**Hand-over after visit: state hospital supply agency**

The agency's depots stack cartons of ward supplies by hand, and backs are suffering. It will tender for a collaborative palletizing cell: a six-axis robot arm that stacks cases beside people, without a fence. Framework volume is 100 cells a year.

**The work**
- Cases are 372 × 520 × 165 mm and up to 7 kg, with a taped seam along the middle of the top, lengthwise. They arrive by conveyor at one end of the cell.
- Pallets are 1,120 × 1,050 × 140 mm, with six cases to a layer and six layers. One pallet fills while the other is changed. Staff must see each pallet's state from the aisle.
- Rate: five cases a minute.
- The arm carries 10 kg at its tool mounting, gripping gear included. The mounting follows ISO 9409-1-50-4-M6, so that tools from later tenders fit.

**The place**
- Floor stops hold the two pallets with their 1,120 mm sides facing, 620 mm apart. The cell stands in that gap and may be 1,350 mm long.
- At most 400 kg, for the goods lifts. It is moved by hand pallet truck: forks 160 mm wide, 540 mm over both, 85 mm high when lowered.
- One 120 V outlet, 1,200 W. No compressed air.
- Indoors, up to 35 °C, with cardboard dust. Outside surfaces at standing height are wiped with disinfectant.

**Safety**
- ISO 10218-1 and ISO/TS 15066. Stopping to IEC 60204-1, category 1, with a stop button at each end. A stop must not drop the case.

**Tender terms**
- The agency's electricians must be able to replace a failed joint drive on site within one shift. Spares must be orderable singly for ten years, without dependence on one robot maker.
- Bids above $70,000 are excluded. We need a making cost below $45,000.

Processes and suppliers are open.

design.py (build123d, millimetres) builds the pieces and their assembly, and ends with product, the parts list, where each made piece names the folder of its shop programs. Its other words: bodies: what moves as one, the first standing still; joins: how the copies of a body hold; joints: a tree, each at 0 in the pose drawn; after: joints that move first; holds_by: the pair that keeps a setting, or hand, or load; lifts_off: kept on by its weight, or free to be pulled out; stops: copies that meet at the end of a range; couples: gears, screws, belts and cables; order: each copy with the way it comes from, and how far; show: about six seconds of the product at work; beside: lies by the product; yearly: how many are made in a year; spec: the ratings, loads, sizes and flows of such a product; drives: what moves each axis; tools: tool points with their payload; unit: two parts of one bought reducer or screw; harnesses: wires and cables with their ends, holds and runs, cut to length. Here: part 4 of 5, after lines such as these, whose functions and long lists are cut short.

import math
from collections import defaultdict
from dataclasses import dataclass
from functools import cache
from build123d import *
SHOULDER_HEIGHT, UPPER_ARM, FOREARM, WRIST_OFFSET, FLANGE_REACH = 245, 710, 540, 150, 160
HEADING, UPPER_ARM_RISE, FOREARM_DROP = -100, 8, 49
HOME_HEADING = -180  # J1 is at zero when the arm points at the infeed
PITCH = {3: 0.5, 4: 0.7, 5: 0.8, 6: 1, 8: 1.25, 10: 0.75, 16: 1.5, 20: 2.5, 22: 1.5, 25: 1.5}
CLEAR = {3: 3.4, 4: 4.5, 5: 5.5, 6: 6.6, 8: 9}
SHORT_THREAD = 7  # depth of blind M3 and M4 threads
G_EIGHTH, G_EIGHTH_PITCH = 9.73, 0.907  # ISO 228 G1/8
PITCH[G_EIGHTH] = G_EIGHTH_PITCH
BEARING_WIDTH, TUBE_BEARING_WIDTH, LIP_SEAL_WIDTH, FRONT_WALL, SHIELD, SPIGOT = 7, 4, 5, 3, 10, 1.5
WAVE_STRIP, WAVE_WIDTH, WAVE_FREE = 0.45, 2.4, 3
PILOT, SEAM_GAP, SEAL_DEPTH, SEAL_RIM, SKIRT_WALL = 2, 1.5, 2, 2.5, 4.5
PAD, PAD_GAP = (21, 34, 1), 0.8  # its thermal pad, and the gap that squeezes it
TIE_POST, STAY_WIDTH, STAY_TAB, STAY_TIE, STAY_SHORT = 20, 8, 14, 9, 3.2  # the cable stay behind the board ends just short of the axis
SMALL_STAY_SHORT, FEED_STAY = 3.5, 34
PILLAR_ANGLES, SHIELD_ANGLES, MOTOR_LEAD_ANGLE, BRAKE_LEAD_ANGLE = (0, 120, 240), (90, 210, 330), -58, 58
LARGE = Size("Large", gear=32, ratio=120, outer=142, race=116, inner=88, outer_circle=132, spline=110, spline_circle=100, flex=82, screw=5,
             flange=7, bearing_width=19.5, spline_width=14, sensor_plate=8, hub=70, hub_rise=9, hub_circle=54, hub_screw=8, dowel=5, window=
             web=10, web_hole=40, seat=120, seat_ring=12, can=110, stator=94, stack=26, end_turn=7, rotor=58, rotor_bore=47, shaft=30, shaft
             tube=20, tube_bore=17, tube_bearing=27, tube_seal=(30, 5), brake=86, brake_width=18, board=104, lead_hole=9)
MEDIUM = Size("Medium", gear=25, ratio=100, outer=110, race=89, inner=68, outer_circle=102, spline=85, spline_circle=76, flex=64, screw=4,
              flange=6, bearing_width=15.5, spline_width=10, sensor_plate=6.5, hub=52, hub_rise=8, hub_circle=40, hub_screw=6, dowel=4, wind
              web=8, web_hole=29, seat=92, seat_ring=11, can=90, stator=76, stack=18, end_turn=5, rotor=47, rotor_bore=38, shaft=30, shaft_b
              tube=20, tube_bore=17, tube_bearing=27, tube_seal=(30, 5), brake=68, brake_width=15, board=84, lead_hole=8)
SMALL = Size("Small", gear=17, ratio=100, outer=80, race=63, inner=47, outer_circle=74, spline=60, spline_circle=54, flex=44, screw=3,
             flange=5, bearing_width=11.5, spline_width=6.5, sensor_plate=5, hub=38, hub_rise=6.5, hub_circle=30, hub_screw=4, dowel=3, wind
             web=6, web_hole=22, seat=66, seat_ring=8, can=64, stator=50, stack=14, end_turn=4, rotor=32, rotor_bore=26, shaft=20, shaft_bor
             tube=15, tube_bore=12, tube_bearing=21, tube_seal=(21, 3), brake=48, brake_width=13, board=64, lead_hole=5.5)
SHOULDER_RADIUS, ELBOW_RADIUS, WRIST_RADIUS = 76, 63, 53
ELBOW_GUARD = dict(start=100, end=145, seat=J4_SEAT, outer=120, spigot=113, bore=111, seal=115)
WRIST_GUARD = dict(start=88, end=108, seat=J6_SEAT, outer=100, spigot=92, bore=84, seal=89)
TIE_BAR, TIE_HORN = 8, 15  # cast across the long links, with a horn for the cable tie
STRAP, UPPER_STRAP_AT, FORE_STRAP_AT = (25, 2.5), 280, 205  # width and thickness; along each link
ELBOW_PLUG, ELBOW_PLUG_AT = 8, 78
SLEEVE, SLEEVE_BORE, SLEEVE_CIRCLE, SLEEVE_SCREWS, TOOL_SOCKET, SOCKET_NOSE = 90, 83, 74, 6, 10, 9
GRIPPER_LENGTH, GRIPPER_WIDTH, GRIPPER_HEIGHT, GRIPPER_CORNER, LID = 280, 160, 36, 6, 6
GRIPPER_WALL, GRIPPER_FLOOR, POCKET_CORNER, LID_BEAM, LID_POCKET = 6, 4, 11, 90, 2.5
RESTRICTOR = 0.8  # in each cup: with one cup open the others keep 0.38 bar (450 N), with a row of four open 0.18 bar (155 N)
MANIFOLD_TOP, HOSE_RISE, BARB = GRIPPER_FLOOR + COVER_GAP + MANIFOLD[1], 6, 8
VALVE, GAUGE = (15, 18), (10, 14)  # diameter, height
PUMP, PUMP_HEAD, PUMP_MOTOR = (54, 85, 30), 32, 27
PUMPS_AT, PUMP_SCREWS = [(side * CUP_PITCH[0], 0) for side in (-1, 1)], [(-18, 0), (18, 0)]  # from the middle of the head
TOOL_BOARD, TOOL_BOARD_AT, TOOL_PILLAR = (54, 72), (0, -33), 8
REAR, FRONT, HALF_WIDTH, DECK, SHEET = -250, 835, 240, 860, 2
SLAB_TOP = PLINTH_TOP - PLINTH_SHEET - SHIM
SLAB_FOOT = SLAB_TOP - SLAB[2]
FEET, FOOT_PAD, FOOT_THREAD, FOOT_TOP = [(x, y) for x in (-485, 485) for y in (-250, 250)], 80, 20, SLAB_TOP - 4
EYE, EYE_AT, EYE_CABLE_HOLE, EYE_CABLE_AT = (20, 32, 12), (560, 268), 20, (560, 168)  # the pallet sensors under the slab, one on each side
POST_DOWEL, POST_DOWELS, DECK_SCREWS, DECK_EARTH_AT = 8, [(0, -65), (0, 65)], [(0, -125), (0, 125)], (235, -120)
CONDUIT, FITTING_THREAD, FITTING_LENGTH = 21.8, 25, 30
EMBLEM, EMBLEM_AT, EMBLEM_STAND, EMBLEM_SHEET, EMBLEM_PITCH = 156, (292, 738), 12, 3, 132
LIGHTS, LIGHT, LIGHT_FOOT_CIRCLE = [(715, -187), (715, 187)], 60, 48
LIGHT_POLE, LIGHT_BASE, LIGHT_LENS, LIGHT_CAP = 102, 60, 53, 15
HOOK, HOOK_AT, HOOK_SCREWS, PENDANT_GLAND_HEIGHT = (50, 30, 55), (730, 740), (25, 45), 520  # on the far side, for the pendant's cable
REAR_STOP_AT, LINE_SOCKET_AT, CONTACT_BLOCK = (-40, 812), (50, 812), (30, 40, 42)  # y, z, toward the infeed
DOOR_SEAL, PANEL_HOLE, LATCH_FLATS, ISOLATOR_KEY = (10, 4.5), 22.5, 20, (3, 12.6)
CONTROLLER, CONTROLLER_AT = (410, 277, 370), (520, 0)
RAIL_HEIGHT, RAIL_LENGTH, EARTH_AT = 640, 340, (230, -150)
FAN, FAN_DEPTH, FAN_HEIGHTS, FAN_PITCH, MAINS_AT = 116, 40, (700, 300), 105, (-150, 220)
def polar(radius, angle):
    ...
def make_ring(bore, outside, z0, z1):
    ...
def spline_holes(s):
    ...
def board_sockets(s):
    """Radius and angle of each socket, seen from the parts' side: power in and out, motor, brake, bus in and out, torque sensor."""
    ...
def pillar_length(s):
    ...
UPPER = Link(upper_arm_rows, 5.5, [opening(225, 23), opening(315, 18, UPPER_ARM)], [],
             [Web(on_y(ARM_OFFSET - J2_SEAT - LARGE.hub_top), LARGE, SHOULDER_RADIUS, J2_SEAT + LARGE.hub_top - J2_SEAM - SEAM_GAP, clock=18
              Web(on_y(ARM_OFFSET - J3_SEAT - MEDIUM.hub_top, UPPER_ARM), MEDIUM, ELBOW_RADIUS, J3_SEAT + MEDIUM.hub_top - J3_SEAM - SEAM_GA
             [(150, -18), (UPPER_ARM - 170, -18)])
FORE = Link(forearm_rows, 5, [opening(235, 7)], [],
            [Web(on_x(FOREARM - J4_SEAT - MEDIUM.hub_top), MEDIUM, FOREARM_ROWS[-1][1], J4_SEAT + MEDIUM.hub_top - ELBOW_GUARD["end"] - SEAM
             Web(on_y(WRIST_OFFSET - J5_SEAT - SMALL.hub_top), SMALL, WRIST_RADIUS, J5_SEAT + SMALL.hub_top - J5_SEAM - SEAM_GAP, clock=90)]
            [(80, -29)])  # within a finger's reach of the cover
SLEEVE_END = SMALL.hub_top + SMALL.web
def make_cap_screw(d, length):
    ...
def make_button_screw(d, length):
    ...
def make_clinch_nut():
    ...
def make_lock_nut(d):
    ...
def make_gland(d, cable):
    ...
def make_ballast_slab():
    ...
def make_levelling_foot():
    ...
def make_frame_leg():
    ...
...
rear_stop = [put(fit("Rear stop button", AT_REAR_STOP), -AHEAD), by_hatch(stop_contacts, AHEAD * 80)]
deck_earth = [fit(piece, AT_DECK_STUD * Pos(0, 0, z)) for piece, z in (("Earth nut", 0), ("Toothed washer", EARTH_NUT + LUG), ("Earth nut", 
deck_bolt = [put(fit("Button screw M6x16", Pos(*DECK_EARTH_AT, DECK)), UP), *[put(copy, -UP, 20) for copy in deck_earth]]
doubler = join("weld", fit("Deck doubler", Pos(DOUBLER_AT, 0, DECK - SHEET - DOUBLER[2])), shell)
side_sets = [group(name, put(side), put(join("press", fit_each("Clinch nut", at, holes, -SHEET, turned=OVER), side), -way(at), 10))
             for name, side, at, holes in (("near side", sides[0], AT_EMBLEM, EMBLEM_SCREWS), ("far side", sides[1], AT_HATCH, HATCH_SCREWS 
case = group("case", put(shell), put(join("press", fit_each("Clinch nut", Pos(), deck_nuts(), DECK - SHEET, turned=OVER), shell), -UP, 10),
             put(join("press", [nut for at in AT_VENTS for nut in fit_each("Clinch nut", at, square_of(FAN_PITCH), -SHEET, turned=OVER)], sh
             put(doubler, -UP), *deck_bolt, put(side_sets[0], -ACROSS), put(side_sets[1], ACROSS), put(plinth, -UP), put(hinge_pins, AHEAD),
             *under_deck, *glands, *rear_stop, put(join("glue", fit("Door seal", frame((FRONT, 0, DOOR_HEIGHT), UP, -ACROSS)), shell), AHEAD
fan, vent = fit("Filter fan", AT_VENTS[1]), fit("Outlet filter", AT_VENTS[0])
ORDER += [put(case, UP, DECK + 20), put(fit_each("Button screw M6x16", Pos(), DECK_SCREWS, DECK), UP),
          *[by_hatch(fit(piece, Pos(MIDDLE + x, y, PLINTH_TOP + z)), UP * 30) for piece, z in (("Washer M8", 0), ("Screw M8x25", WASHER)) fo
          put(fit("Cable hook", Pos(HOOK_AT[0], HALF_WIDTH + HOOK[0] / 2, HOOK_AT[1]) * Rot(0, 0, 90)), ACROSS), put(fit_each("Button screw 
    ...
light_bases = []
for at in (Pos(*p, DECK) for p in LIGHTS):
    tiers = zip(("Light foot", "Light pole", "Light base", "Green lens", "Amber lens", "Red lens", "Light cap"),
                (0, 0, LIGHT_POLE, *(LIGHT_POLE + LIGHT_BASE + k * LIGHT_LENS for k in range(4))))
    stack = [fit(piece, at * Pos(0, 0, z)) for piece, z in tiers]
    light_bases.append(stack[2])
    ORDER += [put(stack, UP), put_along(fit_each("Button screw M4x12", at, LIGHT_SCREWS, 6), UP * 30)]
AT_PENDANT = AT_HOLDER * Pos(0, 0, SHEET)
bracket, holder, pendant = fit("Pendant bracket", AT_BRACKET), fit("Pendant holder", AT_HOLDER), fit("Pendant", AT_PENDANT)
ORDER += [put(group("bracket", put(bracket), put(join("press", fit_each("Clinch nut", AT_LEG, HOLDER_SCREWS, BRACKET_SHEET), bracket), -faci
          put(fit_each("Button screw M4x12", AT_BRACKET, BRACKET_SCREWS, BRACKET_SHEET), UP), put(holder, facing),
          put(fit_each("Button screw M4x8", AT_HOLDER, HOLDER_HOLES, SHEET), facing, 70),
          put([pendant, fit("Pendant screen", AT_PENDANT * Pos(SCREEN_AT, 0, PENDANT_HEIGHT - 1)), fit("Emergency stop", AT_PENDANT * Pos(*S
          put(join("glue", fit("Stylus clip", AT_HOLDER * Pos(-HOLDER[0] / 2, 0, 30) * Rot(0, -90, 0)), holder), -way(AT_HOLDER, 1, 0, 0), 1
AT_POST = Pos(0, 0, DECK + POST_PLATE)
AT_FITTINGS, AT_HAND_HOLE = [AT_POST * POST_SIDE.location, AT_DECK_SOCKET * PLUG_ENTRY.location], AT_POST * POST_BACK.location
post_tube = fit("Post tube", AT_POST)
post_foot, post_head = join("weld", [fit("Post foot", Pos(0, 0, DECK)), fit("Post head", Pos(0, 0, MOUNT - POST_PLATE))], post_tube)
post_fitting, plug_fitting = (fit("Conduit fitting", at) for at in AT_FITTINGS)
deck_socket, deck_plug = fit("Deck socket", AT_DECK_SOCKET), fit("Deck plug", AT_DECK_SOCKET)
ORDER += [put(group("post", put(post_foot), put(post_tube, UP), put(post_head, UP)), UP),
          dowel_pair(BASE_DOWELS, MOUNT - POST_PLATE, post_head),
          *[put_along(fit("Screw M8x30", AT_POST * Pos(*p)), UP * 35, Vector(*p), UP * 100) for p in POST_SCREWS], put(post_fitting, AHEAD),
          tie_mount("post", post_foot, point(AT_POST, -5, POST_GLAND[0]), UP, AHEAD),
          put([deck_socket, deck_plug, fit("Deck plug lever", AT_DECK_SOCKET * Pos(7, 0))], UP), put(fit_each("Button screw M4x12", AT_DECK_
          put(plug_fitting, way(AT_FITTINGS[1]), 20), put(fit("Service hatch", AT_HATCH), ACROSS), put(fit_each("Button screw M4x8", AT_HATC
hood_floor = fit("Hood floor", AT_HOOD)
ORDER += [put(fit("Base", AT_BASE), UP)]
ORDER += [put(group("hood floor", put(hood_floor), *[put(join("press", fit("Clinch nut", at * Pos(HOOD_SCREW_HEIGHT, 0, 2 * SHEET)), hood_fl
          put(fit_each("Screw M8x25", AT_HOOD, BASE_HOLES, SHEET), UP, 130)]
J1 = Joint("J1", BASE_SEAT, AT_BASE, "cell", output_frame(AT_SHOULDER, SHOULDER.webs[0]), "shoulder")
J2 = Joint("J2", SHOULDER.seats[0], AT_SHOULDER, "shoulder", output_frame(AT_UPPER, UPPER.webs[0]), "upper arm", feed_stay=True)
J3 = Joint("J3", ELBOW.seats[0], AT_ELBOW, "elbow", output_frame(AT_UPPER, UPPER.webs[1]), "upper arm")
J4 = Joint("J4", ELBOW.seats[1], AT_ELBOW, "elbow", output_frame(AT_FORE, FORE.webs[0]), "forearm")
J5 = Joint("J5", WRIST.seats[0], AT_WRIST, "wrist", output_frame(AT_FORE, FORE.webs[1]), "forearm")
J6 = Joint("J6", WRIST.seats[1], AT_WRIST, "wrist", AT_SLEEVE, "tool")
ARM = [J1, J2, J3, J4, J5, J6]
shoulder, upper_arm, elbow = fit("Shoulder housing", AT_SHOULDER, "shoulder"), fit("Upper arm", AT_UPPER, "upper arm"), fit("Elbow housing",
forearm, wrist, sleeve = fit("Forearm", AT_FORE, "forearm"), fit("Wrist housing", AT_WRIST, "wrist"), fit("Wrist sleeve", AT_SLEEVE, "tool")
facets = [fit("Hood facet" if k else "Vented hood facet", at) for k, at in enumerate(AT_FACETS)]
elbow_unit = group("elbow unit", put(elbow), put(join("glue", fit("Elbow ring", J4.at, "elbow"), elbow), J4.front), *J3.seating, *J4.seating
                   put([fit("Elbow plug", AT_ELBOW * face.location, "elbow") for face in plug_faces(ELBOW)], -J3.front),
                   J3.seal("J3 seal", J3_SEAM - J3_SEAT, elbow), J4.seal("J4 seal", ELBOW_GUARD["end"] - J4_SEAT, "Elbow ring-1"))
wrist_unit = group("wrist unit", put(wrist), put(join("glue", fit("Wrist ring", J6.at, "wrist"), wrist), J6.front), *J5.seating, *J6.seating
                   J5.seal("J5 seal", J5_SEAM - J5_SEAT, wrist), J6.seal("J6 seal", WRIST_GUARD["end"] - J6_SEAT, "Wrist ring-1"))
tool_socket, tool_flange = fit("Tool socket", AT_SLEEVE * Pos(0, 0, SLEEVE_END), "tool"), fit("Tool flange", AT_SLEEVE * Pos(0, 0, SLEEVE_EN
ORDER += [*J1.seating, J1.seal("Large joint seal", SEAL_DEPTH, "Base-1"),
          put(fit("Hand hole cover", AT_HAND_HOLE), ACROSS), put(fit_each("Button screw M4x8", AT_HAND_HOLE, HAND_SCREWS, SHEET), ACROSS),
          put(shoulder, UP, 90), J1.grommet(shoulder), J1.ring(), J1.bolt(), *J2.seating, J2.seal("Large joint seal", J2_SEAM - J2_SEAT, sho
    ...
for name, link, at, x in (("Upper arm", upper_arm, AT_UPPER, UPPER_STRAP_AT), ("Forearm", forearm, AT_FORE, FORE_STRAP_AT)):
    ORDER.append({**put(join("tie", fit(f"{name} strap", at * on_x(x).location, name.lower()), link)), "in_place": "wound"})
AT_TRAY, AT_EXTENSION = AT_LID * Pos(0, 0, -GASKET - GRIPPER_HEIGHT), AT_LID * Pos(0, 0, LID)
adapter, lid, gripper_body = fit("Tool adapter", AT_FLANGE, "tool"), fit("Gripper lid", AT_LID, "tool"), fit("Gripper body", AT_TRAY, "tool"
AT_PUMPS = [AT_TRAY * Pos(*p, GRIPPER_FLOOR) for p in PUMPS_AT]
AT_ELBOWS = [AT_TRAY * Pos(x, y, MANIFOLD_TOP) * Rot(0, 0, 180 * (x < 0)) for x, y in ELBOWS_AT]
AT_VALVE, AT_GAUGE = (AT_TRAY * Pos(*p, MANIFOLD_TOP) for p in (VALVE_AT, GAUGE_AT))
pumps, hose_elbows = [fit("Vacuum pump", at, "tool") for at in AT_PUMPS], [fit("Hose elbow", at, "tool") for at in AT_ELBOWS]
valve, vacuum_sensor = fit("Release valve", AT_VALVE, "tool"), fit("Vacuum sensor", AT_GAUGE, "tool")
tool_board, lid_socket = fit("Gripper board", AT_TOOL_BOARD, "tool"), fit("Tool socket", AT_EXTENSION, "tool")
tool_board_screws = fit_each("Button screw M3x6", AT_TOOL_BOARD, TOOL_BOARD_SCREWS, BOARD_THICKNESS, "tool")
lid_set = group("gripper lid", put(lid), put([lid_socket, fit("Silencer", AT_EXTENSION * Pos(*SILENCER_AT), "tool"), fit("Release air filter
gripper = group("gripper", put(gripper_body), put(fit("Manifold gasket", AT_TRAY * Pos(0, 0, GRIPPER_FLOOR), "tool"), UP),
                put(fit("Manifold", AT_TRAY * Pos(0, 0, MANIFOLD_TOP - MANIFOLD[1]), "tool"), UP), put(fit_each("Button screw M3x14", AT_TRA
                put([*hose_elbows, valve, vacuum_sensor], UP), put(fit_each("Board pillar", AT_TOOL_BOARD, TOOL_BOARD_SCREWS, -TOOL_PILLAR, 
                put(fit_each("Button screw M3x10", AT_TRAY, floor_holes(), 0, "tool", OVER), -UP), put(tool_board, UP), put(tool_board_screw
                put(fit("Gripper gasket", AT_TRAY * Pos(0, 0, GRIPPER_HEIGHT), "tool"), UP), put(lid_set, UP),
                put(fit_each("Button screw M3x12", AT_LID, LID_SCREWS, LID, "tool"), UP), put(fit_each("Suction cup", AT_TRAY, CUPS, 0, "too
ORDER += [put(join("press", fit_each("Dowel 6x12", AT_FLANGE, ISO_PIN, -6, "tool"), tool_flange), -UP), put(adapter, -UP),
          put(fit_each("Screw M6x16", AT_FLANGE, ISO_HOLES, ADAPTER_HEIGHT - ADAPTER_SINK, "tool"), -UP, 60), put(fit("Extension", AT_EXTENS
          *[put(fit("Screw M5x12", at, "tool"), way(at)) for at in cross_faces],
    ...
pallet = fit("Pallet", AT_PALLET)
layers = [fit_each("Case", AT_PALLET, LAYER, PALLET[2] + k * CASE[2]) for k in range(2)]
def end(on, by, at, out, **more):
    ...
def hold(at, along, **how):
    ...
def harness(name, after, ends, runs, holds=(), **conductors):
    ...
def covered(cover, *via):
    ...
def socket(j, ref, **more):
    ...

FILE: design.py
def behind(j, radius, angle, depth):
    """A point behind a joint's board."""
    return point(j.at, *polar(radius, angle), j.size.board_top - depth)


def over(j, ref, depth, part=1):
    """A point over a socket, or part of the way from the axis to it."""
    radius, angle = board_sockets(j.size)[ref]
    return behind(j, radius * part, -angle, depth)


def stay(j):
    return hold(behind(j, 0, 0, TIE_POST + STAY_TIE), j.front, tie=j.stays[0])


def tube(j):
    """Through the hollow shaft, from the board to the far side of the next link's web."""
    return [behind(j, 0, 0, 0), point(j.at), point(j.at, z=j.size.hub_top + j.size.web)]


def arch(j, ref):
    """From the stay over to a socket."""
    tab = TIE_POST + STAY_TAB
    return [over(j, ref, tab + board_sockets(j.size)[ref][0] / 2, 0.5), over(j, ref, tab - 2)]


def power_pair(amps, size="AWG12 PTFE flex"):
    """The return carries SAFE and AUX as well."""
    return [["+48V", "power out.2", "power in.2", f"{size} red", amps], ["GND", "power out.1", "power in.1", f"{size} black", amps + 3]]


PAIR_COLOURS = ("yellow", "green", "grey")
WRIST_WIRE = "AWG16 silicone"  # its XT30 plug passes the small cable tube
RAILS = [["AUX", "bus out.1", "bus in.1", "AWG24 silicone orange", 1.5], ["SAFE", "bus out.5", "bus in.5", "AWG24 silicone violet", 1.5]]


def cable(kind, d, first, last, **more):
    return [{"kind": kind, "d": d, "from": first, "to": last, **more}]


def can_pair(first="bus out", last="bus in", first_pins="342", last_pins="342", screen="GND>SCREEN"):
    cores = zip(("CANH", "CANL", screen), first_pins, last_pins, PAIR_COLOURS)
    return cable("2x0.14 screened twisted pair robot cable with drain wire, PTFE", 2.6, first, last, cores=[[*core, 0.1] for core in cores])


def outlets(j, **more):
    return {"power out": socket(j, "J2", keyed="female on the board", **more), "bus out": socket(j, "J6", keyed="by its length", **more)}


def inlets(j, threaded=False, **more):
    """An XT60 is too tight in a cable tube: one of them is soldered on after threading, under a cover."""
    return {"power in": socket(j, "J1", keyed="male on the board", fitted_in_place=threaded, **more), "bus in": socket(j, "J5", keyed="by its length", **more)}


def trunk(name, after, ends, runs, holds, power, tied):
    """From board to board through a joint. At each stay in tied, its tails turn back to the board's sockets."""
    wires, pair = power + RAILS, {"out": "bus out", "in": "bus in"}
    for side, j in tied.items():
        supply, bus = f"power {side}", f"bus {side}"
        pair[side] = bare = f"jacket {side}"
        ends[bare] = {"by": "strip", "at": behind(j, 0, 0, TIE_POST + STAY_TIE + JACKET), "along": list(j.front), "body": j.host}
        runs += [[j.name, TAILS[j.size], *arch(j, ends[supply]["ref"]), supply], [j.name, JACKET, bare],
                 covered("twisted", bare, TAILS[j.size] - JACKET, *arch(j, ends[bus]["ref"]), bus)]
        screen = "GND" if side == "out" else "GND>SCREEN"
        wires += [[net, f"{bare}.{pin}", f"{bus}.{pin}", f"AWG26 PTFE flex {colour}", 0.1] for net, pin, colour in zip(("CANH", "CANL", screen), "342", PAIR_COLOURS)]
    harness(name, after, ends, runs, holds, wires=wires, cables=can_pair(*pair.values(), screen="GND" if "in" in tied else "GND>SCREEN"))


# Free lengths: the motor's leads before and after the brake, the brake's, and the sensor's in the slot and in the tube; the tails from the stay to the power and bus sockets
LEADS = {LARGE: (30, 80, 75, 22, 176), MEDIUM: (27, 70, 65, 13, 155), SMALL: (25, 70, 65, 8, 130)}
TAILS = {LARGE: 70, MEDIUM: 70, SMALL: 60}
JACKET = 7  # of the screened pair, past a stay; from there its cores and drain wire turn into their plug twisted
PHASE_WIRE = {LARGE: (14, 16), MEDIUM: (16, 10.5), SMALL: (20, 3)}  # AWG, amps without end
GAUGE_NETS = ("+3V3", "TQP_A", "TQN_A", "GND", "+3V3_B", "TQP_B", "TQN_B", "GND")
MOTOR_PLUG = {LARGE: 30, MEDIUM: 24, SMALL: 24}  # how far behind the board the phases turn into their plug

for j in ARM:
    s, (phases, motor, brake, potted, sensor), (gauge, amps), bench = j.size, LEADS[j.size], PHASE_WIRE[j.size], j.last_screws[0]
    notch, round_it = s.board / 2 - s.lead_hole / 2 + 0.5, lambda angle: way(j.at, *polar(1, angle + 90), 0)
    past_brake = polar((s.brake + s.lead_hole) / 2 - 1, MOTOR_LEAD_ANGLE)
    harness(f"{j.name} motor", bench,
            {"stator": end(j.stator, "lead", point(j.at, *polar(s.lead_radius, MOTOR_LEAD_ANGLE), s.stack_foot - s.end_turn), -j.front, row=round_it(MOTOR_LEAD_ANGLE), pitch=s.lead_hole * 0.27),
             "board": socket(j, "J3", fitted_in_place=True)},
            [["stator", phases, point(j.at, *past_brake, s.shield_end), "brake"],
             ["brake", motor, behind(j, notch, MOTOR_LEAD_ANGLE, -2), behind(j, notch - 5, MOTOR_LEAD_ANGLE, 19),
              behind(j, notch * 0.72, MOTOR_LEAD_ANGLE - 12, MOTOR_PLUG[s] + 7), over(j, "J3", MOTOR_PLUG[s]), "board"]],
            {"brake": hold(point(j.at, *past_brake, s.brake_end + 2), -j.front, by="glue", on=j.brake)},
            wires=[[phase, f"stator.{k}", f"board.{k}", f"AWG{gauge} PTFE {colour}", amps] for k, phase, colour in zip((1, 2, 3), "UVW", ("red", "white", "black"))])
    harness(f"{j.name} brake", bench,
            {"coil": end(j.brake, "lead", point(j.at, *polar(s.brake / 2, BRAKE_LEAD_ANGLE), s.brake_end + 8), way(j.at, *polar(0.6, BRAKE_LEAD_ANGLE), -0.8),
                         row=round_it(BRAKE_LEAD_ANGLE), pitch=1.2), "board": socket(j, "J4")},
            [["coil", brake, behind(j, notch, BRAKE_LEAD_ANGLE, -2), behind(j, notch, BRAKE_LEAD_ANGLE, 9), behind(j, notch * 0.86, BRAKE_LEAD_ANGLE + 15, 20), over(j, "J4", 13), "board"]],
            wires=[["COIL", "coil.1", "board.1", "AWG26 silicone red", 0.25], ["BRAKE", "coil.2", "board.2", "AWG26 silicone blue", 0.25]])
    lane, slot = s.tube_bore / 2 - 2, s.plate_top + 2.8
    lag = way(j.at, 1, 0, 0).get_signed_angle(way(j.output_at, 1, 0, 0), j.front)
    down_the_tube = [point(j.at, *polar(lane, lag * (1 - k / 4)), slot - 10 + (s.board_top - slot + 10) * k / 4) for k in range(5)]
    relief = board_sockets(s)["J7"][0] - 5
    harness(f"{j.name} sensor", bench,  # potted in the hub's slot and tied under the stay, so that only the free length in the tube twists
            {"gauges": end(j.gauges, "lead", point(j.output_at, s.hub / 2 + 1.5, 0, slot), way(j.output_at, -1, 0, 0), row=way(j.output_at, 0, 1, 0), pitch=0.4),
             "board": socket(j, "J7", fitted_in_place=True)},
            [["gauges", potted, "slot"], covered("silver braid", "slot", sensor, *down_the_tube, "stay"), ["stay", 16, "board"]],
            {"slot": hold(point(j.output_at, s.tube_bore / 2 + 7, 0, slot), way(j.output_at, 1, 0, 0), by="glue", on=j.sensor),
             "stay": hold(behind(j, relief, 0, TIE_POST - 2), way(j.at, 1, 0, 0), tie=j.stays[0])},
            wires=[[net, f"gauges.{k}", f"board.{k}", f"AWG30 PTFE flex {colour}", 0.01]
                   for k, (net, colour) in enumerate(zip(GAUGE_NETS, ("red", "green", "white", "black", "orange", "blue", "yellow", "brown")), 1)])

# Power and bus, from board to board
FEED = list(zip(("TOOL", "GND", "RS_A", "RS_B"), "1234", ("orange", "black", "yellow", "green")))
ARM_FEED, FEED_CAN_PINS = list(enumerate(power_pair(14) + RAILS, 1)), "567"
# Made up on the bench with its deck plug and conduit. Its two small plugs pass the post's fitting, and go on to J1's board through the hand hole.
harness("Base", plug_fitting,
        {"plug": end(deck_socket, "heavy-duty", point(AT_FITTINGS[1], z=-PLUG_THREAD), way(AT_FITTINGS[1]), drawn=deck_plug, amps=40),
         **inlets(J1, after=J1.cartridge)},
        [["plug", 25, "hood"], covered("conduit 16", "hood", 126, "fitting"), ["fitting", 75, "foot"], ["foot", 90, point(AT_POST, -28, 0, 22), point(AT_POST, -20, -14, 50), "fork"],
         ["fork", 50, "power in"], ["fork", 65, over(J1, "J5", TIE_POST), "bus in"]],
        {"hood": hold(point(AT_FITTINGS[1], z=FITTING_LENGTH / 2), way(AT_FITTINGS[1]), by=plug_fitting),
         "fitting": hold(point(AT_FITTINGS[0], z=FITTING_LENGTH / 2), AHEAD, by=post_fitting), "foot": TIES["post"], "fork": hold(behind(J1, 24, -35, 70), UP)},
        wires=[[net, f"plug.{k}", *rest] for k, (net, _, *rest) in ARM_FEED], cables=can_pair("plug", first_pins=FEED_CAN_PINS))

feed_tie = point(PLACES["Feed stay"][0], -STAY_TIE - 1, FEED_STAY, SHEET + STAY_SHORT + 0.5)
trunk("Shoulder", J2.cartridge, {**outlets(J1, after=J1.last_screws[0]), **inlets(J2, threaded=True)},
      [["J1", 234, *tube(J1), "J2"], ["J2", 90, behind(J2, 20, -152, 17), behind(J2, 13, -85, 28), over(J2, "J1", 38, 0.7), over(J2, "J1", 27), "power in"],
       ["J2", 65, behind(J2, 20, -148, 16), behind(J2, 15, -75, 19), over(J2, "J5", 13), "bus in"]],
      {"J1": {**stay(J1), "after": J1.last_screws[0]}, "J2": hold(feed_tie, UP, tie=J2.stays[1])}, power_pair(14), {"out": J1})


def bar(link, at, k, copy):
    x, y = link.tie_bars[k]
    return hold(point(at, x + TIE_HORN - 5, y + TIE_BAR / 2 + STAY_SHORT), way(at, 1, 0, 0), tie=copy)


trunk("Upper arm", J3.hub_screws[0], {**outlets(J2), **inlets(J3, threaded=True)},
      [["J2", 390, *tube(J2), point(AT_UPPER, 14, 6), point(AT_UPPER, 60, -11), "root"], covered("braid", "root", 400, "end"),
       ["end", 355, point(AT_UPPER, UPPER_ARM - 60, -11), point(AT_UPPER, UPPER_ARM - 14, 6), *tube(J3)[::-1], "J3"]],
      {"J2": stay(J2), "root": bar(UPPER, AT_UPPER, 0, upper_arm), "end": bar(UPPER, AT_UPPER, 1, upper_arm), "J3": stay(J3)}, power_pair(14), {"out": J2, "in": J3})

trunk("Forearm", J5.hub_screws[0], {**outlets(J4), **inlets(J5)},
      [covered("braid", "J4", 458, *tube(J4), "end"),
       ["end", 270, point(AT_FORE, 45, -20), point(AT_FORE, 10, -4), *tube(J5)[::-1], "J5"]],
      {"J4": stay(J4), "end": bar(FORE, AT_FORE, 0, forearm), "J5": stay(J5)}, power_pair(7.5, WRIST_WIRE), {"out": J4, "in": J5})

for name, a, b, (power, bus), wires in (("Elbow", J3, J4, (95, 95), power_pair(14)), ("Wrist", J5, J6, (60, 54), power_pair(4, WRIST_WIRE))):
    ends = {**outlets(a), **inlets(b)}
    harness(f"{name} power", b.cartridge, {k: ends[k] for k in ("power out", "power in")}, [["power out", power, "power in"]], wires=wires)
    harness(f"{name} bus", b.cartridge, {k: ends[k] for k in ("bus out", "bus in")}, [["bus out", bus, "bus in"]], wires=RAILS, cables=can_pair())

ends = outlets(J6, fitted_in_place=True)  # the socket's leads go through its hole with bare contacts, and the housing goes on inside
harness("Flange", tool_socket, {"bus out": ends["bus out"], "socket": end(tool_socket, "lead", point(AT_SLEEVE, z=SMALL.hub_top), UP, row=AHEAD, pitch=1.7)},
        [covered("twisted", "J6", TAILS[SMALL], *arch(J6, "J6"), "bus out"), covered("twisted", "J6", 131, *tube(J6)[:2], "socket")], {"J6": stay(J6)},
        wires=[[net, f"bus out.{6 + int(pin)}", f"socket.{pin}", f"AWG24 silicone {colour}", 1.1] for net, pin, colour in FEED])
harness("Tool cable", tool_socket, {"flange": end(tool_socket, "M8 4", point(AT_SLEEVE, z=SLEEVE_END + SOCKET_NOSE), -UP), "lid": end(lid_socket, "M8 4", point(AT_EXTENSION, z=SOCKET_NOSE), UP)},
        [["flange", 175, *[point(AT_EXTENSION, *polar(17, 90 * k), 130 - 16 * k) for k in range(5)], "lid"]],  # a turn of slack, to plug it in
        cables=[{"kind": "4x0.25 cable, two twisted pairs", "d": 4.8, "from": "flange", "to": "lid", "cores": [[net, pin, pin, colour, 1.1] for net, pin, colour in FEED]}])


# The gripper
def on_tool_board(ref):
    return {"board": tool_board, "ref": ref, "keyed": "by its length"}


def unit_lead(name, unit, at, out, ref, length, *nets):
    harness(name, tool_board_screws[0], {"unit": end(unit, "lead", at, out, row=UP.cross(out), pitch=1.4), "board": on_tool_board(ref)}, [["unit", length, "board"]],
            wires=[[net, f"unit.{k}", f"board.{k}", f"AWG26 silicone {colour}", amps] for k, (net, colour, amps) in enumerate(nets, 1)])


for k, (side, pump, at, fitting, outlet) in enumerate(zip((-1, 1), pumps, AT_PUMPS, hose_elbows, AT_ELBOWS), 1):
    unit_lead(f"Pump {k}", pump, point(at, -side * PUMP_MOTOR / 2, 30 - PUMP[1], PUMP[2] / 2), way(at, -side, 0, 0), f"J{k + 1}", 55, ("TOOL", "red", 0.5), (f"PUMP{k}", "black", 0.5))
    harness(f"Suction hose {k}", tool_board_screws[0],
            {"pump": end(pump, "fitting", point(at, 0, PUMP_HEAD / 2 + BARB, PUMP[2] / 2), way(at, 0, 1, 0)), "manifold": end(fitting, "fitting", point(outlet, BARB + 4, 0, HOSE_RISE), way(outlet, 1, 0, 0))},
            [["pump", 67, "manifold"]], cables=cable("PU hose 6x4", 6, "pump", "manifold"))
unit_lead("Release valve", valve, point(AT_VALVE, 0, -VALVE[0] / 2, VALVE[1] - 4), way(AT_TRAY, 0, -1, 0), "J4", 35, ("TOOL", "red", 0.05), ("VALVE", "black", 0.05))
unit_lead("Vacuum sensor", vacuum_sensor, point(AT_GAUGE, 0, -GAUGE[0] / 2, GAUGE[1] - 3), way(AT_TRAY, 0, -1, 0), "J5", 37, ("TOOL", "brown", 0.02), ("VACUUM", "black", 0.01), ("GND", "blue", 0.02))
harness("Gripper supply", tool_board_screws[0], {"socket": end(lid_socket, "lead", point(AT_LID), -UP, row=AHEAD, pitch=1.7), "board": {**on_tool_board("J1"), "fitted_in_place": True}},
        [covered("twisted", "socket", 110, *[point(AT_LID, x, y, -8) for x, y in ((14, 4), (22, -10), (-8, -34), (-2, -54))], "board")],
        wires=[[net, f"socket.{pin}", f"board.{pin}", f"AWG24 silicone {colour}", 1.1] for net, pin, colour in FEED])


# The cabinet
def on_controller(name, by):
    return end(controller, by, point(AT_CONTROLLER, *CONTROLLER_SOCKETS[name], CONTROLLER[2] + SOCKET_HEIGHT), UP, row=AHEAD, keyed="labelled")


def clamps(unit, at, out, row, **pins):
    """Screw terminals side by side, each so far along the row."""
    return end(unit, "ferrule", at, out, row=row, pins={pin: list(Vector(at) + row * step) for pin, step in pins.items()})


def on_rail(unit, size, y, side, **pins):
    return clamps(unit, point(AT_RAIL, side * size[0] / 2, -y, size[2] / 2), UP * side, ACROSS, **pins)


def ties(*names):
    return {name: TIES[name] for name in names}


CABINET_DONE = deck_plug
LIVE, NEUTRAL, EARTH = "1.5 mm2 flex black 600 V", "1.5 mm2 flex white 600 V", "1.5 mm2 flex green-yellow 600 V"
harness("Mains cord", CABINET_DONE,  # it runs on to a moulded NEMA 5-15 plug
        {"supply": {"by": "open", "at": [REAR - 260, MAINS_AT[0], 10], "out": [1, 0, 0]}, "terminals": on_rail(terminals, TERMINALS, TERMINALS_AT + 10, -1, L=6, N=0, PE=-6)},
        [["supply", 355, "gland"], ["gland", 150, "cord rear"], ["cord rear", 360, "cord front"], ["cord front", 205, "terminals"]],
        {"gland": hold(point(AT_MAINS, z=12), AHEAD, by=mains_gland), **ties("cord rear", "cord front")},
        cables=cable("3x1.5 mains cord", 8, "supply", "terminals", cores=[["L", "L", "L", "black", 10], ["N", "N", "N", "white", 10], ["PE", "PE", "PE", "green-yellow", 0]]))
switch_face = lambda side: point(AT_ISOLATOR, 0, side * ISOLATOR_BLOCK[1] / 2, -SHEET - ISOLATOR_BLOCK[2] / 2)
harness("Door", CABINET_DONE,
        {"terminals": on_rail(terminals, TERMINALS, TERMINALS_AT + 10, 1, L=6, N=0, PE=-6), "breaker": on_rail(breaker, BREAKER, BREAKER_AT, 1, L=9, N=-9),
         "switch in": clamps(isolator, switch_face(1), UP, ACROSS, L=8, N=-8), "switch out": clamps(isolator, switch_face(-1), -UP, ACROSS, L=8, N=-8),
         "stud": end("Earth stud-1", "ring M6", point(AT_DOOR_STUD, z=STUD_COLLAR), -ACROSS, row=-AHEAD)},
        [["terminals", 270, "deck rear"], ["breaker", 270, "deck rear"], covered("spiral", "deck rear", 300, "deck front"),
         covered("spiral", "deck front", 440, [720, -130, 760], [770, -160, 640], [830, -160, 640], "door"), ["door", 170, "switch"],
         ["door", 115, "stud"], ["switch", 140, point(AT_ISOLATOR, -25, 62, -22), "switch in"], ["switch", 140, point(AT_ISOLATOR, -25, -62, -22), "switch out"]],
        ties("deck rear", "deck front", "door", "switch"),
        wires=[["L", "terminals.L", "switch in.L", LIVE, 10], ["N", "terminals.N", "switch in.N", NEUTRAL, 10], ["PE", "terminals.PE", "stud.1", EARTH],
               ["L1", "switch out.L", "breaker.L", LIVE, 10], ["N1", "switch out.N", "breaker.N", NEUTRAL, 10]])
harness("Controller supply", CABINET_DONE,
        {"breaker": on_rail(breaker, BREAKER, BREAKER_AT, -1, L=9, N=-9), "terminals": on_rail(terminals, TERMINALS, TERMINALS_AT - 6, 1, PE=0), "controller": on_controller("mains", "C13")},
        [["breaker", 190, [215, -15, 560], [255, -55, 600], "fork"], ["terminals", 180, [200, -96, 700], "fork"], covered("sleeve", "fork", 85, "controller")],
        {"fork": hold((300, CONTROLLER_SOCKETS["mains"][1], 620), AHEAD)},
        wires=[["L2", "breaker.L", "controller.L", LIVE, 10], ["N2", "breaker.N", "controller.N", NEUTRAL, 10], ["PE", "terminals.PE", "controller.PE", EARTH]])
for name, side, stud, length in (("Frame earth", -1, end(earth_screw, "ring M6", (*EARTH_AT, SLAB_TOP + TOOTHED_WASHER), ACROSS, row=UP), 545),
                                 ("Case earth", 1, end(deck_earth[0], "ring M6", point(AT_DECK_STUD, z=EARTH_NUT), -AHEAD, row=-UP), 210)):
    harness(name, CABINET_DONE, {"terminals": on_rail(terminals, TERMINALS, TERMINALS_AT - 16, side, PE=0), "stud": stud}, [["terminals", length, "stud"]],
            wires=[["PE", "terminals.PE", "stud.1", EARTH]])
harness("Arm feed", CABINET_DONE, {"controller": on_controller("arm", "M23 8"), "deck": end(deck_socket, "screw", point(AT_DECK_SOCKET, z=-DECK_INSERT), -UP, row=AHEAD, pitch=5)},
        [covered("braid", "controller", 330, "deck")], wires=[[net, f"controller.{k}", f"deck.{k}", *rest] for k, (net, _, _, *rest) in ARM_FEED],
        cables=can_pair("controller", "deck", FEED_CAN_PINS, FEED_CAN_PINS, screen="GND"))
for name, base, place in zip(("near light", "far light"), light_bases, LIGHTS):
    harness(name.capitalize(), CABINET_DONE, {"controller": {**on_controller(name, "M12 5"), "fitted_in_place": True}, "light": end(base, "lead", (*place, DECK + LIGHT_POLE), -UP)},
            [["controller", 455, [*place, DECK - 30], "light"]], cables=cable("4x0.34 cable", 5, "controller", "light", amps=0.25))
HANK_RADIUS, HANK_DROP = 60, 290  # three turns hang on the hook, and give the pendant 3.5 m of reach


def hank(angle):
    x, z = polar(HANK_RADIUS, angle)
    return [HOOK_AT[0] + x, HALF_WIDTH + 8 + angle / 36, HOOK_AT[1] + SHEET + 7 - HANK_RADIUS + z - HANK_DROP * (z < 0)]


harness("Pendant", CABINET_DONE,
        {"controller": {**on_controller("pendant", "M12 12"), "fitted_in_place": True}, "pendant": end(pendant, "lead", point(AT_PENDANT, *PENDANT_BOOT), ACROSS)},
        [["controller", 330, "gland"], ["pendant", 3560, [775, 190, 1060], [790, 248, 950], [790, 250, DECK], *[hank(angle) for angle in range(15, 1260, 30)], [700, 330, 560], "gland"]],
        {"gland": hold(point(AT_PENDANT_GLAND, z=12), ACROSS, by=pendant_gland)}, cables=cable("12x0.25 screened cable", 8, "controller", "pendant", amps=0.7))
for name, eye, at in zip(("near pallet", "far pallet"), eyes, AT_EYES):
    hole = [EYE_CABLE_AT[0], math.copysign(EYE_CABLE_AT[1], at.position.Y)]
    harness(f"{name.capitalize()} sensor", CABINET_DONE, {"controller": on_controller(name, "M8 3"), "sensor": end(eye, "lead", point(at, 0, -EYE[1] / 2, -EYE[2] / 2), way(at, 0, -1, 0))},
            [["sensor", 255, [*hole, SLAB_FOOT], [*hole, SLAB_TOP], f"{name} 1"], [f"{name} 1", 205, f"{name} 2"], [f"{name} 2", 155, "controller"]], ties(f"{name} 1", f"{name} 2"),
            cables=cable("3x0.25 cable", 4.3, "controller", "sensor", amps=0.03))
harness("Rear stop", CABINET_DONE, {"controller": on_controller("rear stop", "M12 5"), "contacts": end(stop_contacts, "screw", point(AT_REAR_STOP, z=-SHEET - CONTACT_BLOCK[2]), AHEAD, row=ACROSS, pitch=6)},
        [["contacts", 135, "stop 1"], ["stop 1", 240, "stop 2"], ["stop 2", 460, "controller"]], ties("stop 1", "stop 2"), cables=cable("4x0.34 cable", 5, "controller", "contacts", amps=0.05))
harness("Line", CABINET_DONE, {"controller": {**on_controller("line", "M12 8"), "fitted_in_place": True}, "socket": end(line_socket, "lead", point(AT_LINE, z=-10), AHEAD)},
        [["socket", 155, "line 1"], ["line 1", 240, "line 2"], ["line 2", 500, "controller"]], ties("line 1", "line 2"), cables=cable("8x0.25 cable", 6.3, "controller", "socket", amps=0.5))
harness("Fan", CABINET_DONE, {"controller": on_controller("fan", "M8 3"), "fan": end(fan, "lead", point(AT_VENTS[1], 0, FAN / 2 - 3, -FAN_DEPTH), AHEAD)},
        [["controller", 310, [310, -15, 585], [240, -60, 535], "fan front"], ["fan front", 300, "fan rear"], ["fan rear", 215, "fan"]], ties("fan front", "fan rear"),
        cables=cable("2x0.25 cable", 4.2, "controller", "fan", amps=0.2))

# ---- Pieces
PIECES = {}
ALUMINIUM, CAST_ALUMINIUM, STAINLESS, STEEL, ALLOY_STEEL = "aluminium 6061-T6", "aluminium A356", "stainless steel 304", "mild steel S235", "alloy steel 42CrMo4"
WHITE, GREEN, BRUSHED, FRAME_GREY = "white paint", "#5cb82c paint", "brushed stainless steel", "dark grey paint"


def made(material, finish, *names):
    PIECES.update({name: {"folder": name.lower().replace(" ", "_"), "material": material, "finish": finish} for name in names})


def bought(name, sold_as, finish=None, grams=None, *threads, **more):
    given = {"finish": finish, "grams": grams, "threads": list(threads)}
    PIECES[name] = {"bought": sold_as, **{key: value for key, value in given.items() if value}, **more}


def thread(male, d, z0, z1, at=(0, 0)):
    return {"male": male, "d": d, "pitch": PITCH[d], "from": [*at, z0], "to": [*at, z1]}


made(STEEL, FRAME_GREY, "Ballast slab", "Frame leg", "Top plate")
made(STEEL, "black paint", "Pendant bracket")
made(STAINLESS, BRUSHED, "Plinth", "Cabinet shell", "Near side panel", "Far side panel", "Service hatch", "Door", "Emblem plate", "Pendant holder",
     "Post foot", "Post tube", "Post head", "Hand hole cover", "Hood floor", "Hood facet", "Vented hood facet")
made(STAINLESS, "stainless steel", "Feed stay", "Deck doubler", "Cable hook")
made(CAST_ALUMINIUM, FRAME_GREY, "Base")  # all six castings are solution treated and aged to T6 before they are machined
made(CAST_ALUMINIUM, WHITE, "Shoulder housing", "Upper arm", "Elbow housing", "Forearm", "Wrist housing")
for corner in ("Shoulder", "Arm root", "Arm end", "Elbow", "Forearm", "Wrist"):
    made("PA12", WHITE, f"{corner} cover")
    made("foam", "light grey rubber", f"{corner} gasket")  # closed-cell EPDM
made(ALUMINIUM, GREEN, "Elbow ring", "Wrist ring")
made(ALUMINIUM, "black anodised", "Wrist sleeve", "Tool flange", "Gripper lid")
made(ALUMINIUM, "aluminium", "Tool adapter", "Extension", "Gripper body", "Heat sink")
made("rubber NBR", "black rubber", "Gripper gasket")
made("acetal (POM)", "black plastic", "Manifold")
made("foam", "black rubber", "Manifold gasket")  # closed-cell EPDM
made("FR4", "green plastic", "Gripper board")

MOTORS = {LARGE: (850, 3.3, 5), MEDIUM: (500, 1.7, 2), SMALL: (150, 0.5, 0.5)}  # watts, N m without end, N m of the brake
UNIT_GRAMS = {LARGE: (330, 450, 380, 850, 770, 980, 190, 560, 60), MEDIUM: (150, 180, 160, 420, 350, 430, 85, 270, 45), SMALL: (62, 60, 58, 190, 125, 125, 30, 115, 20)}
for s in (LARGE, MEDIUM, SMALL):
    made(ALUMINIUM, "aluminium", f"{s.name} motor housing", f"{s.name} end shield")
    made(ALLOY_STEEL, "chrome", f"{s.name} cable tube")
    made(ALLOY_STEEL, "steel", f"{s.name} rotor shaft")
    made(ALLOY_STEEL, "blackened steel", f"{s.name} torque sensor", f"{s.name} gear lid", f"{s.name} thrust ring")
    made(STAINLESS, "stainless steel", f"{s.name} cable stay")
    made("FR4", "green plastic", f"{s.name} drive board")
    (watts, torque, hold), grams = MOTORS[s], iter(UNIT_GRAMS[s])
    reducer = f"strain wave reducer size {s.gear}, {s.ratio}:1, hat type, with sealed crossed roller output bearing"
    motor, brake = f"frameless servo motor {s.stator} x {s.stack}, 48 V {watts} W {torque} Nm", f"spring-applied brake 48 V 10 W {hold} Nm"
    bought(f"{s.name} flexspline", reducer, "steel", next(grams))
    bought(f"{s.name} circular spline", reducer, "blackened steel", next(grams))
    bought(f"{s.name} wave generator", reducer, "steel", next(grams))  # it and the brake's hub are sold bored to order
    bought(f"{s.name} output bearing outer ring", reducer, "steel", next(grams))
    bought(f"{s.name} output bearing inner ring", reducer, "steel", next(grams), *[thread(False, s.screw, s.inner_top, s.inner_top - s.spline_thread, p) for p in spline_holes(s)])
    bought(f"{s.name} stator", motor, "copper", next(grams))
    bought(f"{s.name} rotor", motor, "blackened steel", next(grams))
    bought(f"{s.name} brake", brake, "zinc steel", next(grams))
    bought(f"{s.name} brake disc", brake, "blackened steel", next(grams))
    encoder = f"dual absolute inductive kit encoder {s.motor_ring} mm for a size {s.gear} joint, two channels of 3.3 V, BiSS-C, with board-to-board plug"
    bought(f"{s.name} motor encoder ring", encoder, "aluminium", s.motor_ring // 4)
    bought(f"{s.name} output encoder ring", encoder, "aluminium", s.output_ring // 10)
    bought(f"{s.name} encoder stator", encoder, "black plastic", s.board // 10)
    bought(f"{s.name} gauge foil", f"two strain gauge shear bridges 1000 ohm on a {s.hub + 2} mm foil ring, with lead", "#c88a2a plastic", 3)
    bought(f"{s.name} grommet", f"tube end grommet {s.tube} for a size {s.gear} joint", "black rubber", 1, material="rubber NBR")
    bought(f"{s.name} web grommet", f"sleeve grommet {s.tube_bore} x {s.web_hole} x {s.web}", "black rubber", s.web - 2, material="rubber NBR")
    bought(f"{s.name} pillar", f"hexagon pillar M3 x {pillar_length(s):g}, male and female", "brass", 4, thread(True, 3, 0, -9), thread(False, 3, pillar_length(s), pillar_length(s) - 7))
for s, number, grams, tube_number, tube_grams in ((LARGE, 6806, (8, 16), 6704, (1.7, 3.5)), (SMALL, 6804, (6, 12), 6702, (1.1, 2.4))):
    made(ALUMINIUM, "aluminium", f"Encoder hub {s.shaft}")
    for k, ring in enumerate(("inner", "outer")):
        bought(f"Bearing {s.shaft} {ring} ring", f"ball bearing {number}-2Z {s.shaft} x {s.ball_bearing} x {BEARING_WIDTH}", "steel", grams[k])
        bought(f"Tube bearing {s.tube} {ring} ring", f"ball bearing {tube_number}-2Z {s.tube} x {s.tube_bearing} x {TUBE_BEARING_WIDTH}", "steel", tube_grams[k])
    bought(f"Wave spring {s.ball_bearing}", f"bearing preload wave spring for a {s.ball_bearing} mm bore, {s.waves} waves of {WAVE_WIDTH} x {WAVE_STRIP}, free height {WAVE_FREE}",
           "steel", 1, material="spring steel", flexible=True)
    bought(f"Lip seal {s.shaft}", f"shaft lip seal {s.shaft} x {s.shaft + 10} x {LIP_SEAL_WIDTH}", "black rubber", 4, material="rubber FKM")
    bought(f"Tube seal {s.tube}", f"shaft lip seal {s.tube} x {s.tube_seal[0]} x {s.tube_seal[1]}", "black rubber", 3 if s is LARGE else 1, material="rubber FKM")
FACE_SEALS = {"Large joint seal": 2 * (SHOULDER_RADIUS - SEAL_RIM), "J3 seal": 2 * (ELBOW_RADIUS - SEAL_RIM), "J4 seal": ELBOW_GUARD["seal"],
              "J5 seal": 2 * (WRIST_RADIUS - SEAL_RIM), "J6 seal": WRIST_GUARD["seal"]}
for name, diameter in FACE_SEALS.items():  # sold turned to size
    bought(name, f"axial lip seal {diameter:g}", "grey rubber", 3, material="rubber NBR")
bought("Tie post", f"hexagon pillar M3 x {TIE_POST}, male and female, steel", "zinc steel", 4, thread(True, 3, 0, -10), thread(False, 3, TIE_POST, TIE_POST - 7))
bought("Thermal pad", "insulating thermal gap pad {} x {} x {}, 5 W/mK, self-adhesive".format(*PAD), "grey rubber", 2, material="silicone")
bought("Diamond pin", f"diamond locating pin {POST_DOWEL} x 20, hardened and ground, shank p6, head g6", "steel", 7)
bought("Tie mount", "self-adhesive cable tie mount 20 x 20", "white plastic", 1)
bought("Earth stud", "weld stud M6 with collar, for earthing", "stainless steel", 5, thread(True, 6, STUD_COLLAR, STUD_COLLAR + 9), material=STAINLESS)
bought("Earth nut", "ISO4032 M6")
bought("Toothed washer", "toothed lock washer DIN 6797 A 6.4", "stainless steel", 0.3)
bought("Foot nut", "ISO4035 M20")
bought("Washer M8", f"thick washer DIN 6340 8.4 x 23 x {WASHER}", "blackened steel", 11)
bought("Elbow plug", f"ISO4026 M{ELBOW_PLUG}x6", "blackened steel")
bought("Shim pack", "pack of 0.5 mm shim washers 9 x 30", "stainless steel", 15)
bought("Port cap", "blanking plug M10 x 0.75 with O-ring, nickel-plated", "chrome", 6, thread(True, TOOL_SOCKET, 0, -4))
for name, length in (("Upper arm", 400), ("Forearm", 340)):
    bought(f"{name} strap", f"hook-and-loop strap {STRAP[0]} x {length}", "white plastic", 8, material="fabric")
bought("Door seal", f"self-adhesive EPDM foam strip {DOOR_SEAL[0]} x {DOOR_SEAL[1]}", "black rubber", 14, material="foam")

for name in PLACES:
    for kind, standard in (("Screw ", "ISO4762 "), ("Button screw ", "ISO7380 "), ("Dowel ", "ISO2338 ")):
        if name.startswith(kind):
            bought(name, name.replace(kind, standard))
bought("Clinch nut", "CLINCH M4")
bought("Gland M16", "cable gland M16 x 1.5, polyamide", "black plastic", 8, thread(True, 16, 0, -8))
bought("Conduit fitting", f"straight conduit fitting M{FITTING_THREAD} x 1.5 for corrugated conduit NW 17, polyamide", "black plastic", 14, thread(True, FITTING_THREAD, 0, -8))
for d in (16, 22):
    bought(f"Lock nut M{d}", f"lock nut M{d} x 1.5", "zinc steel", d // 2, thread(False, d, 0, 4))
bought("Levelling foot", f"rigid levelling foot M{FOOT_THREAD} with hexagon, {FOOT_PAD} mm pad with non-slip sole", "zinc steel", 740, thread(True, FOOT_THREAD, 32, FOOT_TOP))
bought("Controller", "robot controller 120 V 1200 W with 48 V and 24 V supplies, electronic breaker, buffer battery, braking resistor, two-channel safety logic, relay and off-delayed contactors", "dark grey paint", 20000)
bought("DIN rail", f"DIN rail TH 35-7.5 x {RAIL_LENGTH}", "zinc steel", 115)
bought("Terminal block", "rail terminals 2.5 mm2: L, N and three PE, with rail clip", "grey plastic", 80)
bought("Breaker", "circuit breaker 2-pole 13 A 240 V, with rail clip", "white plastic", 240)
bought("Filter fan", "filter fan 120 mm 24 V 5 W", "dark grey plastic", 320)
bought("Outlet filter", "outlet filter 120 mm", "dark grey plastic", 110)
bought("Emblem spacer", f"spacer 4.5 x 10 x {EMBLEM_STAND}", "stainless steel", 6)
for name in ("Hinge pin half", "Hinge door half"):
    bought(name, "weld-on lift-off hinge 12 x 80 with stop", "stainless steel", 40, material=STAINLESS)
bought("Latch housing", "quarter-turn latch 22 with friction seal", "stainless steel", 35, thread(True, 22, 0, -16))
bought("Latch spindle", "quarter-turn latch 22 with friction seal", "stainless steel", 25, thread(False, 6, -LATCH_GRIP - 2.8, -LATCH_GRIP + 9))
bought("Latch cam", "latch cam 33, square 8", "zinc steel", 15)
bought("Isolator plate", "isolator handle 22 mm, red on yellow", "yellow plastic", 35, thread(True, 22, 0, -12))
bought("Isolator knob", "isolator handle 22 mm, red on yellow", "#c8141e plastic", 20)
bought("Isolator switch", "switch disconnector 2-pole 20 A 240 V, door mounting", "grey plastic", 120, thread(False, 22, 0, 12))
for name, finish, grams in (("Light foot", "black plastic", 40), ("Light pole", "aluminium", 45), ("Light base", "black plastic", 90), ("Green lens", "#0f7a32 plastic", 60),
                            ("Amber lens", "#ffc93c plastic", 60), ("Red lens", "#d0142a plastic", 60), ("Light cap", "black plastic", 15)):
    bought(name, "stack light 60 mm 24 V 6 W, red, amber, green, on a pole", finish, grams)
for name, finish, grams in (("Pendant", "black plastic", 1300), ("Pendant screen", "#b4ccf4 plastic", 60), ("Emergency stop", "#c8141e plastic", 30)):
    bought(name, "tablet teach pendant 24 V 15 W with two-channel emergency stop and enabling switch", finish, grams)
bought("Stylus clip", "self-adhesive pen clip", "white plastic", 6)
bought("Rear stop button", "emergency stop mushroom head 40, for a 22 mm hole", "#c8141e plastic", 35, thread(True, 22, 0, -12))
bought("Rear stop contacts", "contact block 24 V, two positive-opening contacts", "grey plastic", 30, thread(False, 22, 0, 12))
bought("Line socket", "M12 8-pole panel socket with 1 m of cable", "brass", 20, thread(True, 16, 0, -10))
bought("Pallet sensor", "photoelectric distance sensor 24 V 0.7 W, 20 to 300 mm, with lead", "black plastic", 20)
DECK_CONNECTOR = "heavy-duty modular connector size 6B, 2 x 40 A and 6 x 16 A, bulkhead housing with lever and hood with side entry M25"
bought("Deck socket", DECK_CONNECTOR, "black paint", 130)
bought("Deck plug", DECK_CONNECTOR, "black paint", 140, {**thread(False, FITTING_THREAD, 0, 0), "from": point(PLUG_ENTRY.location), "to": point(PLUG_ENTRY.location, z=-PLUG_THREAD)})
bought("Deck plug lever", DECK_CONNECTOR, "stainless steel", 16)
bought("Tool socket", "M8 4-pole panel socket, potted, with O-ring and leads", "brass", 6, thread(True, TOOL_SOCKET, 0, -SMALL.web))
bought("Vacuum pump", "twin-head diaphragm vacuum pump, brushless 24 V 12 W, 11 l/min, 0.65 bar", "dark grey plastic", 220, *[thread(False, 3, 0, SHORT_THREAD, p) for p in PUMP_SCREWS])
bought("Hose elbow", "barbed elbow M5 for 6 x 4 hose", "brass", 6, thread(True, 5, 0, -4))
bought("Release valve", "miniature solenoid valve 2/2, normally shut, M5, 24 V 1 W, with leads", "black plastic", 18, thread(True, 5, 0, -4))
bought("Vacuum sensor", "vacuum sensor M5, 24 V 0.4 W, output 1 to 5 V, with lead", "grey plastic", 4, thread(True, 5, 0, -4))
bought("Board pillar", f"hexagon pillar M3 x {TOOL_PILLAR}, male and female", "brass", 1.3, thread(True, 3, 0, -GRIPPER_FLOOR), thread(False, 3, TOOL_PILLAR, TOOL_PILLAR - 7))
bought("Suction cup", f"bellows suction cup 40 mm, G1/8 with sealing ring, filter disc and {RESTRICTOR} mm restrictor", "#e8e2ee plastic", 16, thread(True, G_EIGHTH, 0, GRIPPER_FLOOR), material="silicone")
bought("Silencer", "exhaust silencer G1/8", "#4aa4e8 plastic", 4, thread(True, G_EIGHTH, 0, 0.5 - LID))
bought("Release air filter", "breather filter G1/8", "white plastic", 4, thread(True, G_EIGHTH, 0, 0.5 - LID))
bought("Pallet", "plastic pallet", "black plastic", 12000, prop=True, material="HDPE")
bought("Case", "cardboard case", "#d6a479 paint", 7000, prop=True, material="card")

# ---- Axes: the link before, the link moved, the sense about the cartridge's output, half the range, the angle as drawn, degrees a second
# The ranges are those of the bare arm; in the cell, the controller's safe zones keep it off the cabinet, the lights and the load
AXES = [(J1, "cell", "shoulder", 1, 180, HEADING - HOME_HEADING, 120), (J2, "shoulder", "upper arm", 1, 180, UPPER_ARM_RISE - 90, 120),
        (J3, "upper arm", "elbow", -1, 270, UPPER_ARM_RISE + FOREARM_DROP - 90, 180), (J4, "elbow", "forearm", 1, 190, 0, 180),
        (J5, "forearm", "wrist", -1, 180, FOREARM_DROP - 90, 180), (J6, "wrist", "tool", 1, 225, 0, 180)]
TORQUES = {LARGE: (281, 459), MEDIUM: (137, 204), SMALL: (40, 70)}  # N m: the lesser of the gear's limit and the motor's at 80% efficiency


def reach(swing, lift, bend, roll, seconds):
    """A move that keeps the gripper level."""
    return {"move": {"J1": swing, "J2": lift, "J3": bend, "J4": 0, "J5": bend - lift, "J6": roll}, "seconds": seconds}


def copies(piece, shape):
    return [at * shape for at in PLACES[piece]]


if __name__ == "__main__":
    assembly = Compound(children=[
        *copies("Ballast slab", make_ballast_slab()),  # Ballast slab
        *copies("Top plate", make_top_plate()),  # Top plate
        *copies("Frame leg", make_frame_leg()),  # Frame leg
        *copies("Controller", make_controller()),  # Controller
        *copies("DIN rail", make_din_rail()),  # DIN rail
        *copies("Terminal block", make_rail_unit(*TERMINALS)),  # Terminal block
        *copies("Breaker", make_rail_unit(*BREAKER)),  # Breaker
        *copies("Toothed washer", make_toothed_washer()),  # Toothed washer
        *copies("Screw M6x12", make_cap_screw(6, 12)),  # Screw M6x12
        *copies("Levelling foot", make_levelling_foot()),  # Levelling foot
        *copies("Button screw M4x8", make_button_screw(4, 8)),  # Button screw M4x8
        *copies("Tie mount", make_tie_mount()),  # Tie mount
        *copies("Plinth", make_plinth()),  # Plinth
        *copies("Cabinet shell", make_cabinet_shell()),  # Cabinet shell
        *copies("Near side panel", make_side_panel(emblem=True)),  # Near side panel
        *copies("Far side panel", make_side_panel(emblem=False)),  # Far side panel
        *copies("Hinge pin half", make_hinge_pin_half()),  # Hinge pin half
        *copies("Door", make_door()),  # Door
        *copies("Hinge door half", make_hinge_door_half()),  # Hinge door half
        *copies("Latch housing", make_latch_housing()),  # Latch housing
        *copies("Latch spindle", make_latch_spindle()),  # Latch spindle
        *copies("Isolator switch", make_switch_block(*ISOLATOR_BLOCK)),  # Isolator switch
        *copies("Earth stud", make_earth_stud()),  # Earth stud
        *copies("Earth nut", make_nut(6, 10, EARTH_NUT)),  # Earth nut
        *copies("Lock nut M22", make_lock_nut(22)),  # Lock nut M22
        *copies("Isolator plate", make_isolator_plate()),  # Isolator plate
        *copies("Isolator knob", make_isolator_knob()),  # Isolator knob
        *copies("Gland M16", make_gland(16, 8)),  # Gland M16
        *copies("Lock nut M16", make_lock_nut(16)),  # Lock nut M16
        *copies("Deck doubler", make_deck_doubler()),  # Deck doubler
        *copies("Clinch nut", make_clinch_nut()),  # Clinch nut
        *copies("Door seal", make_door_seal()),  # Door seal
        *copies("Filter fan", make_filter_vent(FAN_DEPTH)),  # Filter fan
        *copies("Outlet filter", make_filter_vent(12)),  # Outlet filter
        *copies("Foot nut", make_nut(FOOT_THREAD, 30, 10)),  # Foot nut
        *copies("Latch cam", make_latch_cam()),  # Latch cam
        *copies("Button screw M6x10", make_button_screw(6, 10)),  # Button screw M6x10
        *copies("Button screw M4x12", make_button_screw(4, 12)),  # Button screw M4x12
        *copies("Emblem spacer", make_ring(CLEAR[4], 10, 0, EMBLEM_STAND)),  # Emblem spacer
        *copies("Emblem plate", make_emblem_plate()),  # Emblem plate
        *copies("Button screw M4x20", make_button_screw(4, 20)),  # Button screw M4x20
        *copies("Light foot", make_light_foot()),  # Light foot
        *copies("Light pole", make_ring(14, 24, 24, LIGHT_POLE)),  # Light pole
        *copies("Light base", make_light_module(LIGHT_BASE, bore=0)),  # Light base
        *copies("Green lens", make_light_module(LIGHT_LENS)),  # Green lens
        *copies("Amber lens", make_light_module(LIGHT_LENS)),  # Amber lens
        *copies("Red lens", make_light_module(LIGHT_LENS)),  # Red lens
        *copies("Light cap", make_light_module(LIGHT_CAP)),  # Light cap
        *copies("Pendant bracket", make_pendant_bracket()),  # Pendant bracket
        *copies("Pendant holder", make_pendant_holder()),  # Pendant holder
        *copies("Pendant", make_pendant()),  # Pendant
        *copies("Pendant screen", make_block(*SCREEN, 1, corner=2)),  # Pendant screen
        *copies("Emergency stop", make_stop_button()),  # Emergency stop
        *copies("Post tube", make_post_tube()),  # Post tube
        *copies("Post foot", make_post_foot()),  # Post foot
        *copies("Post head", make_post_head()),  # Post head
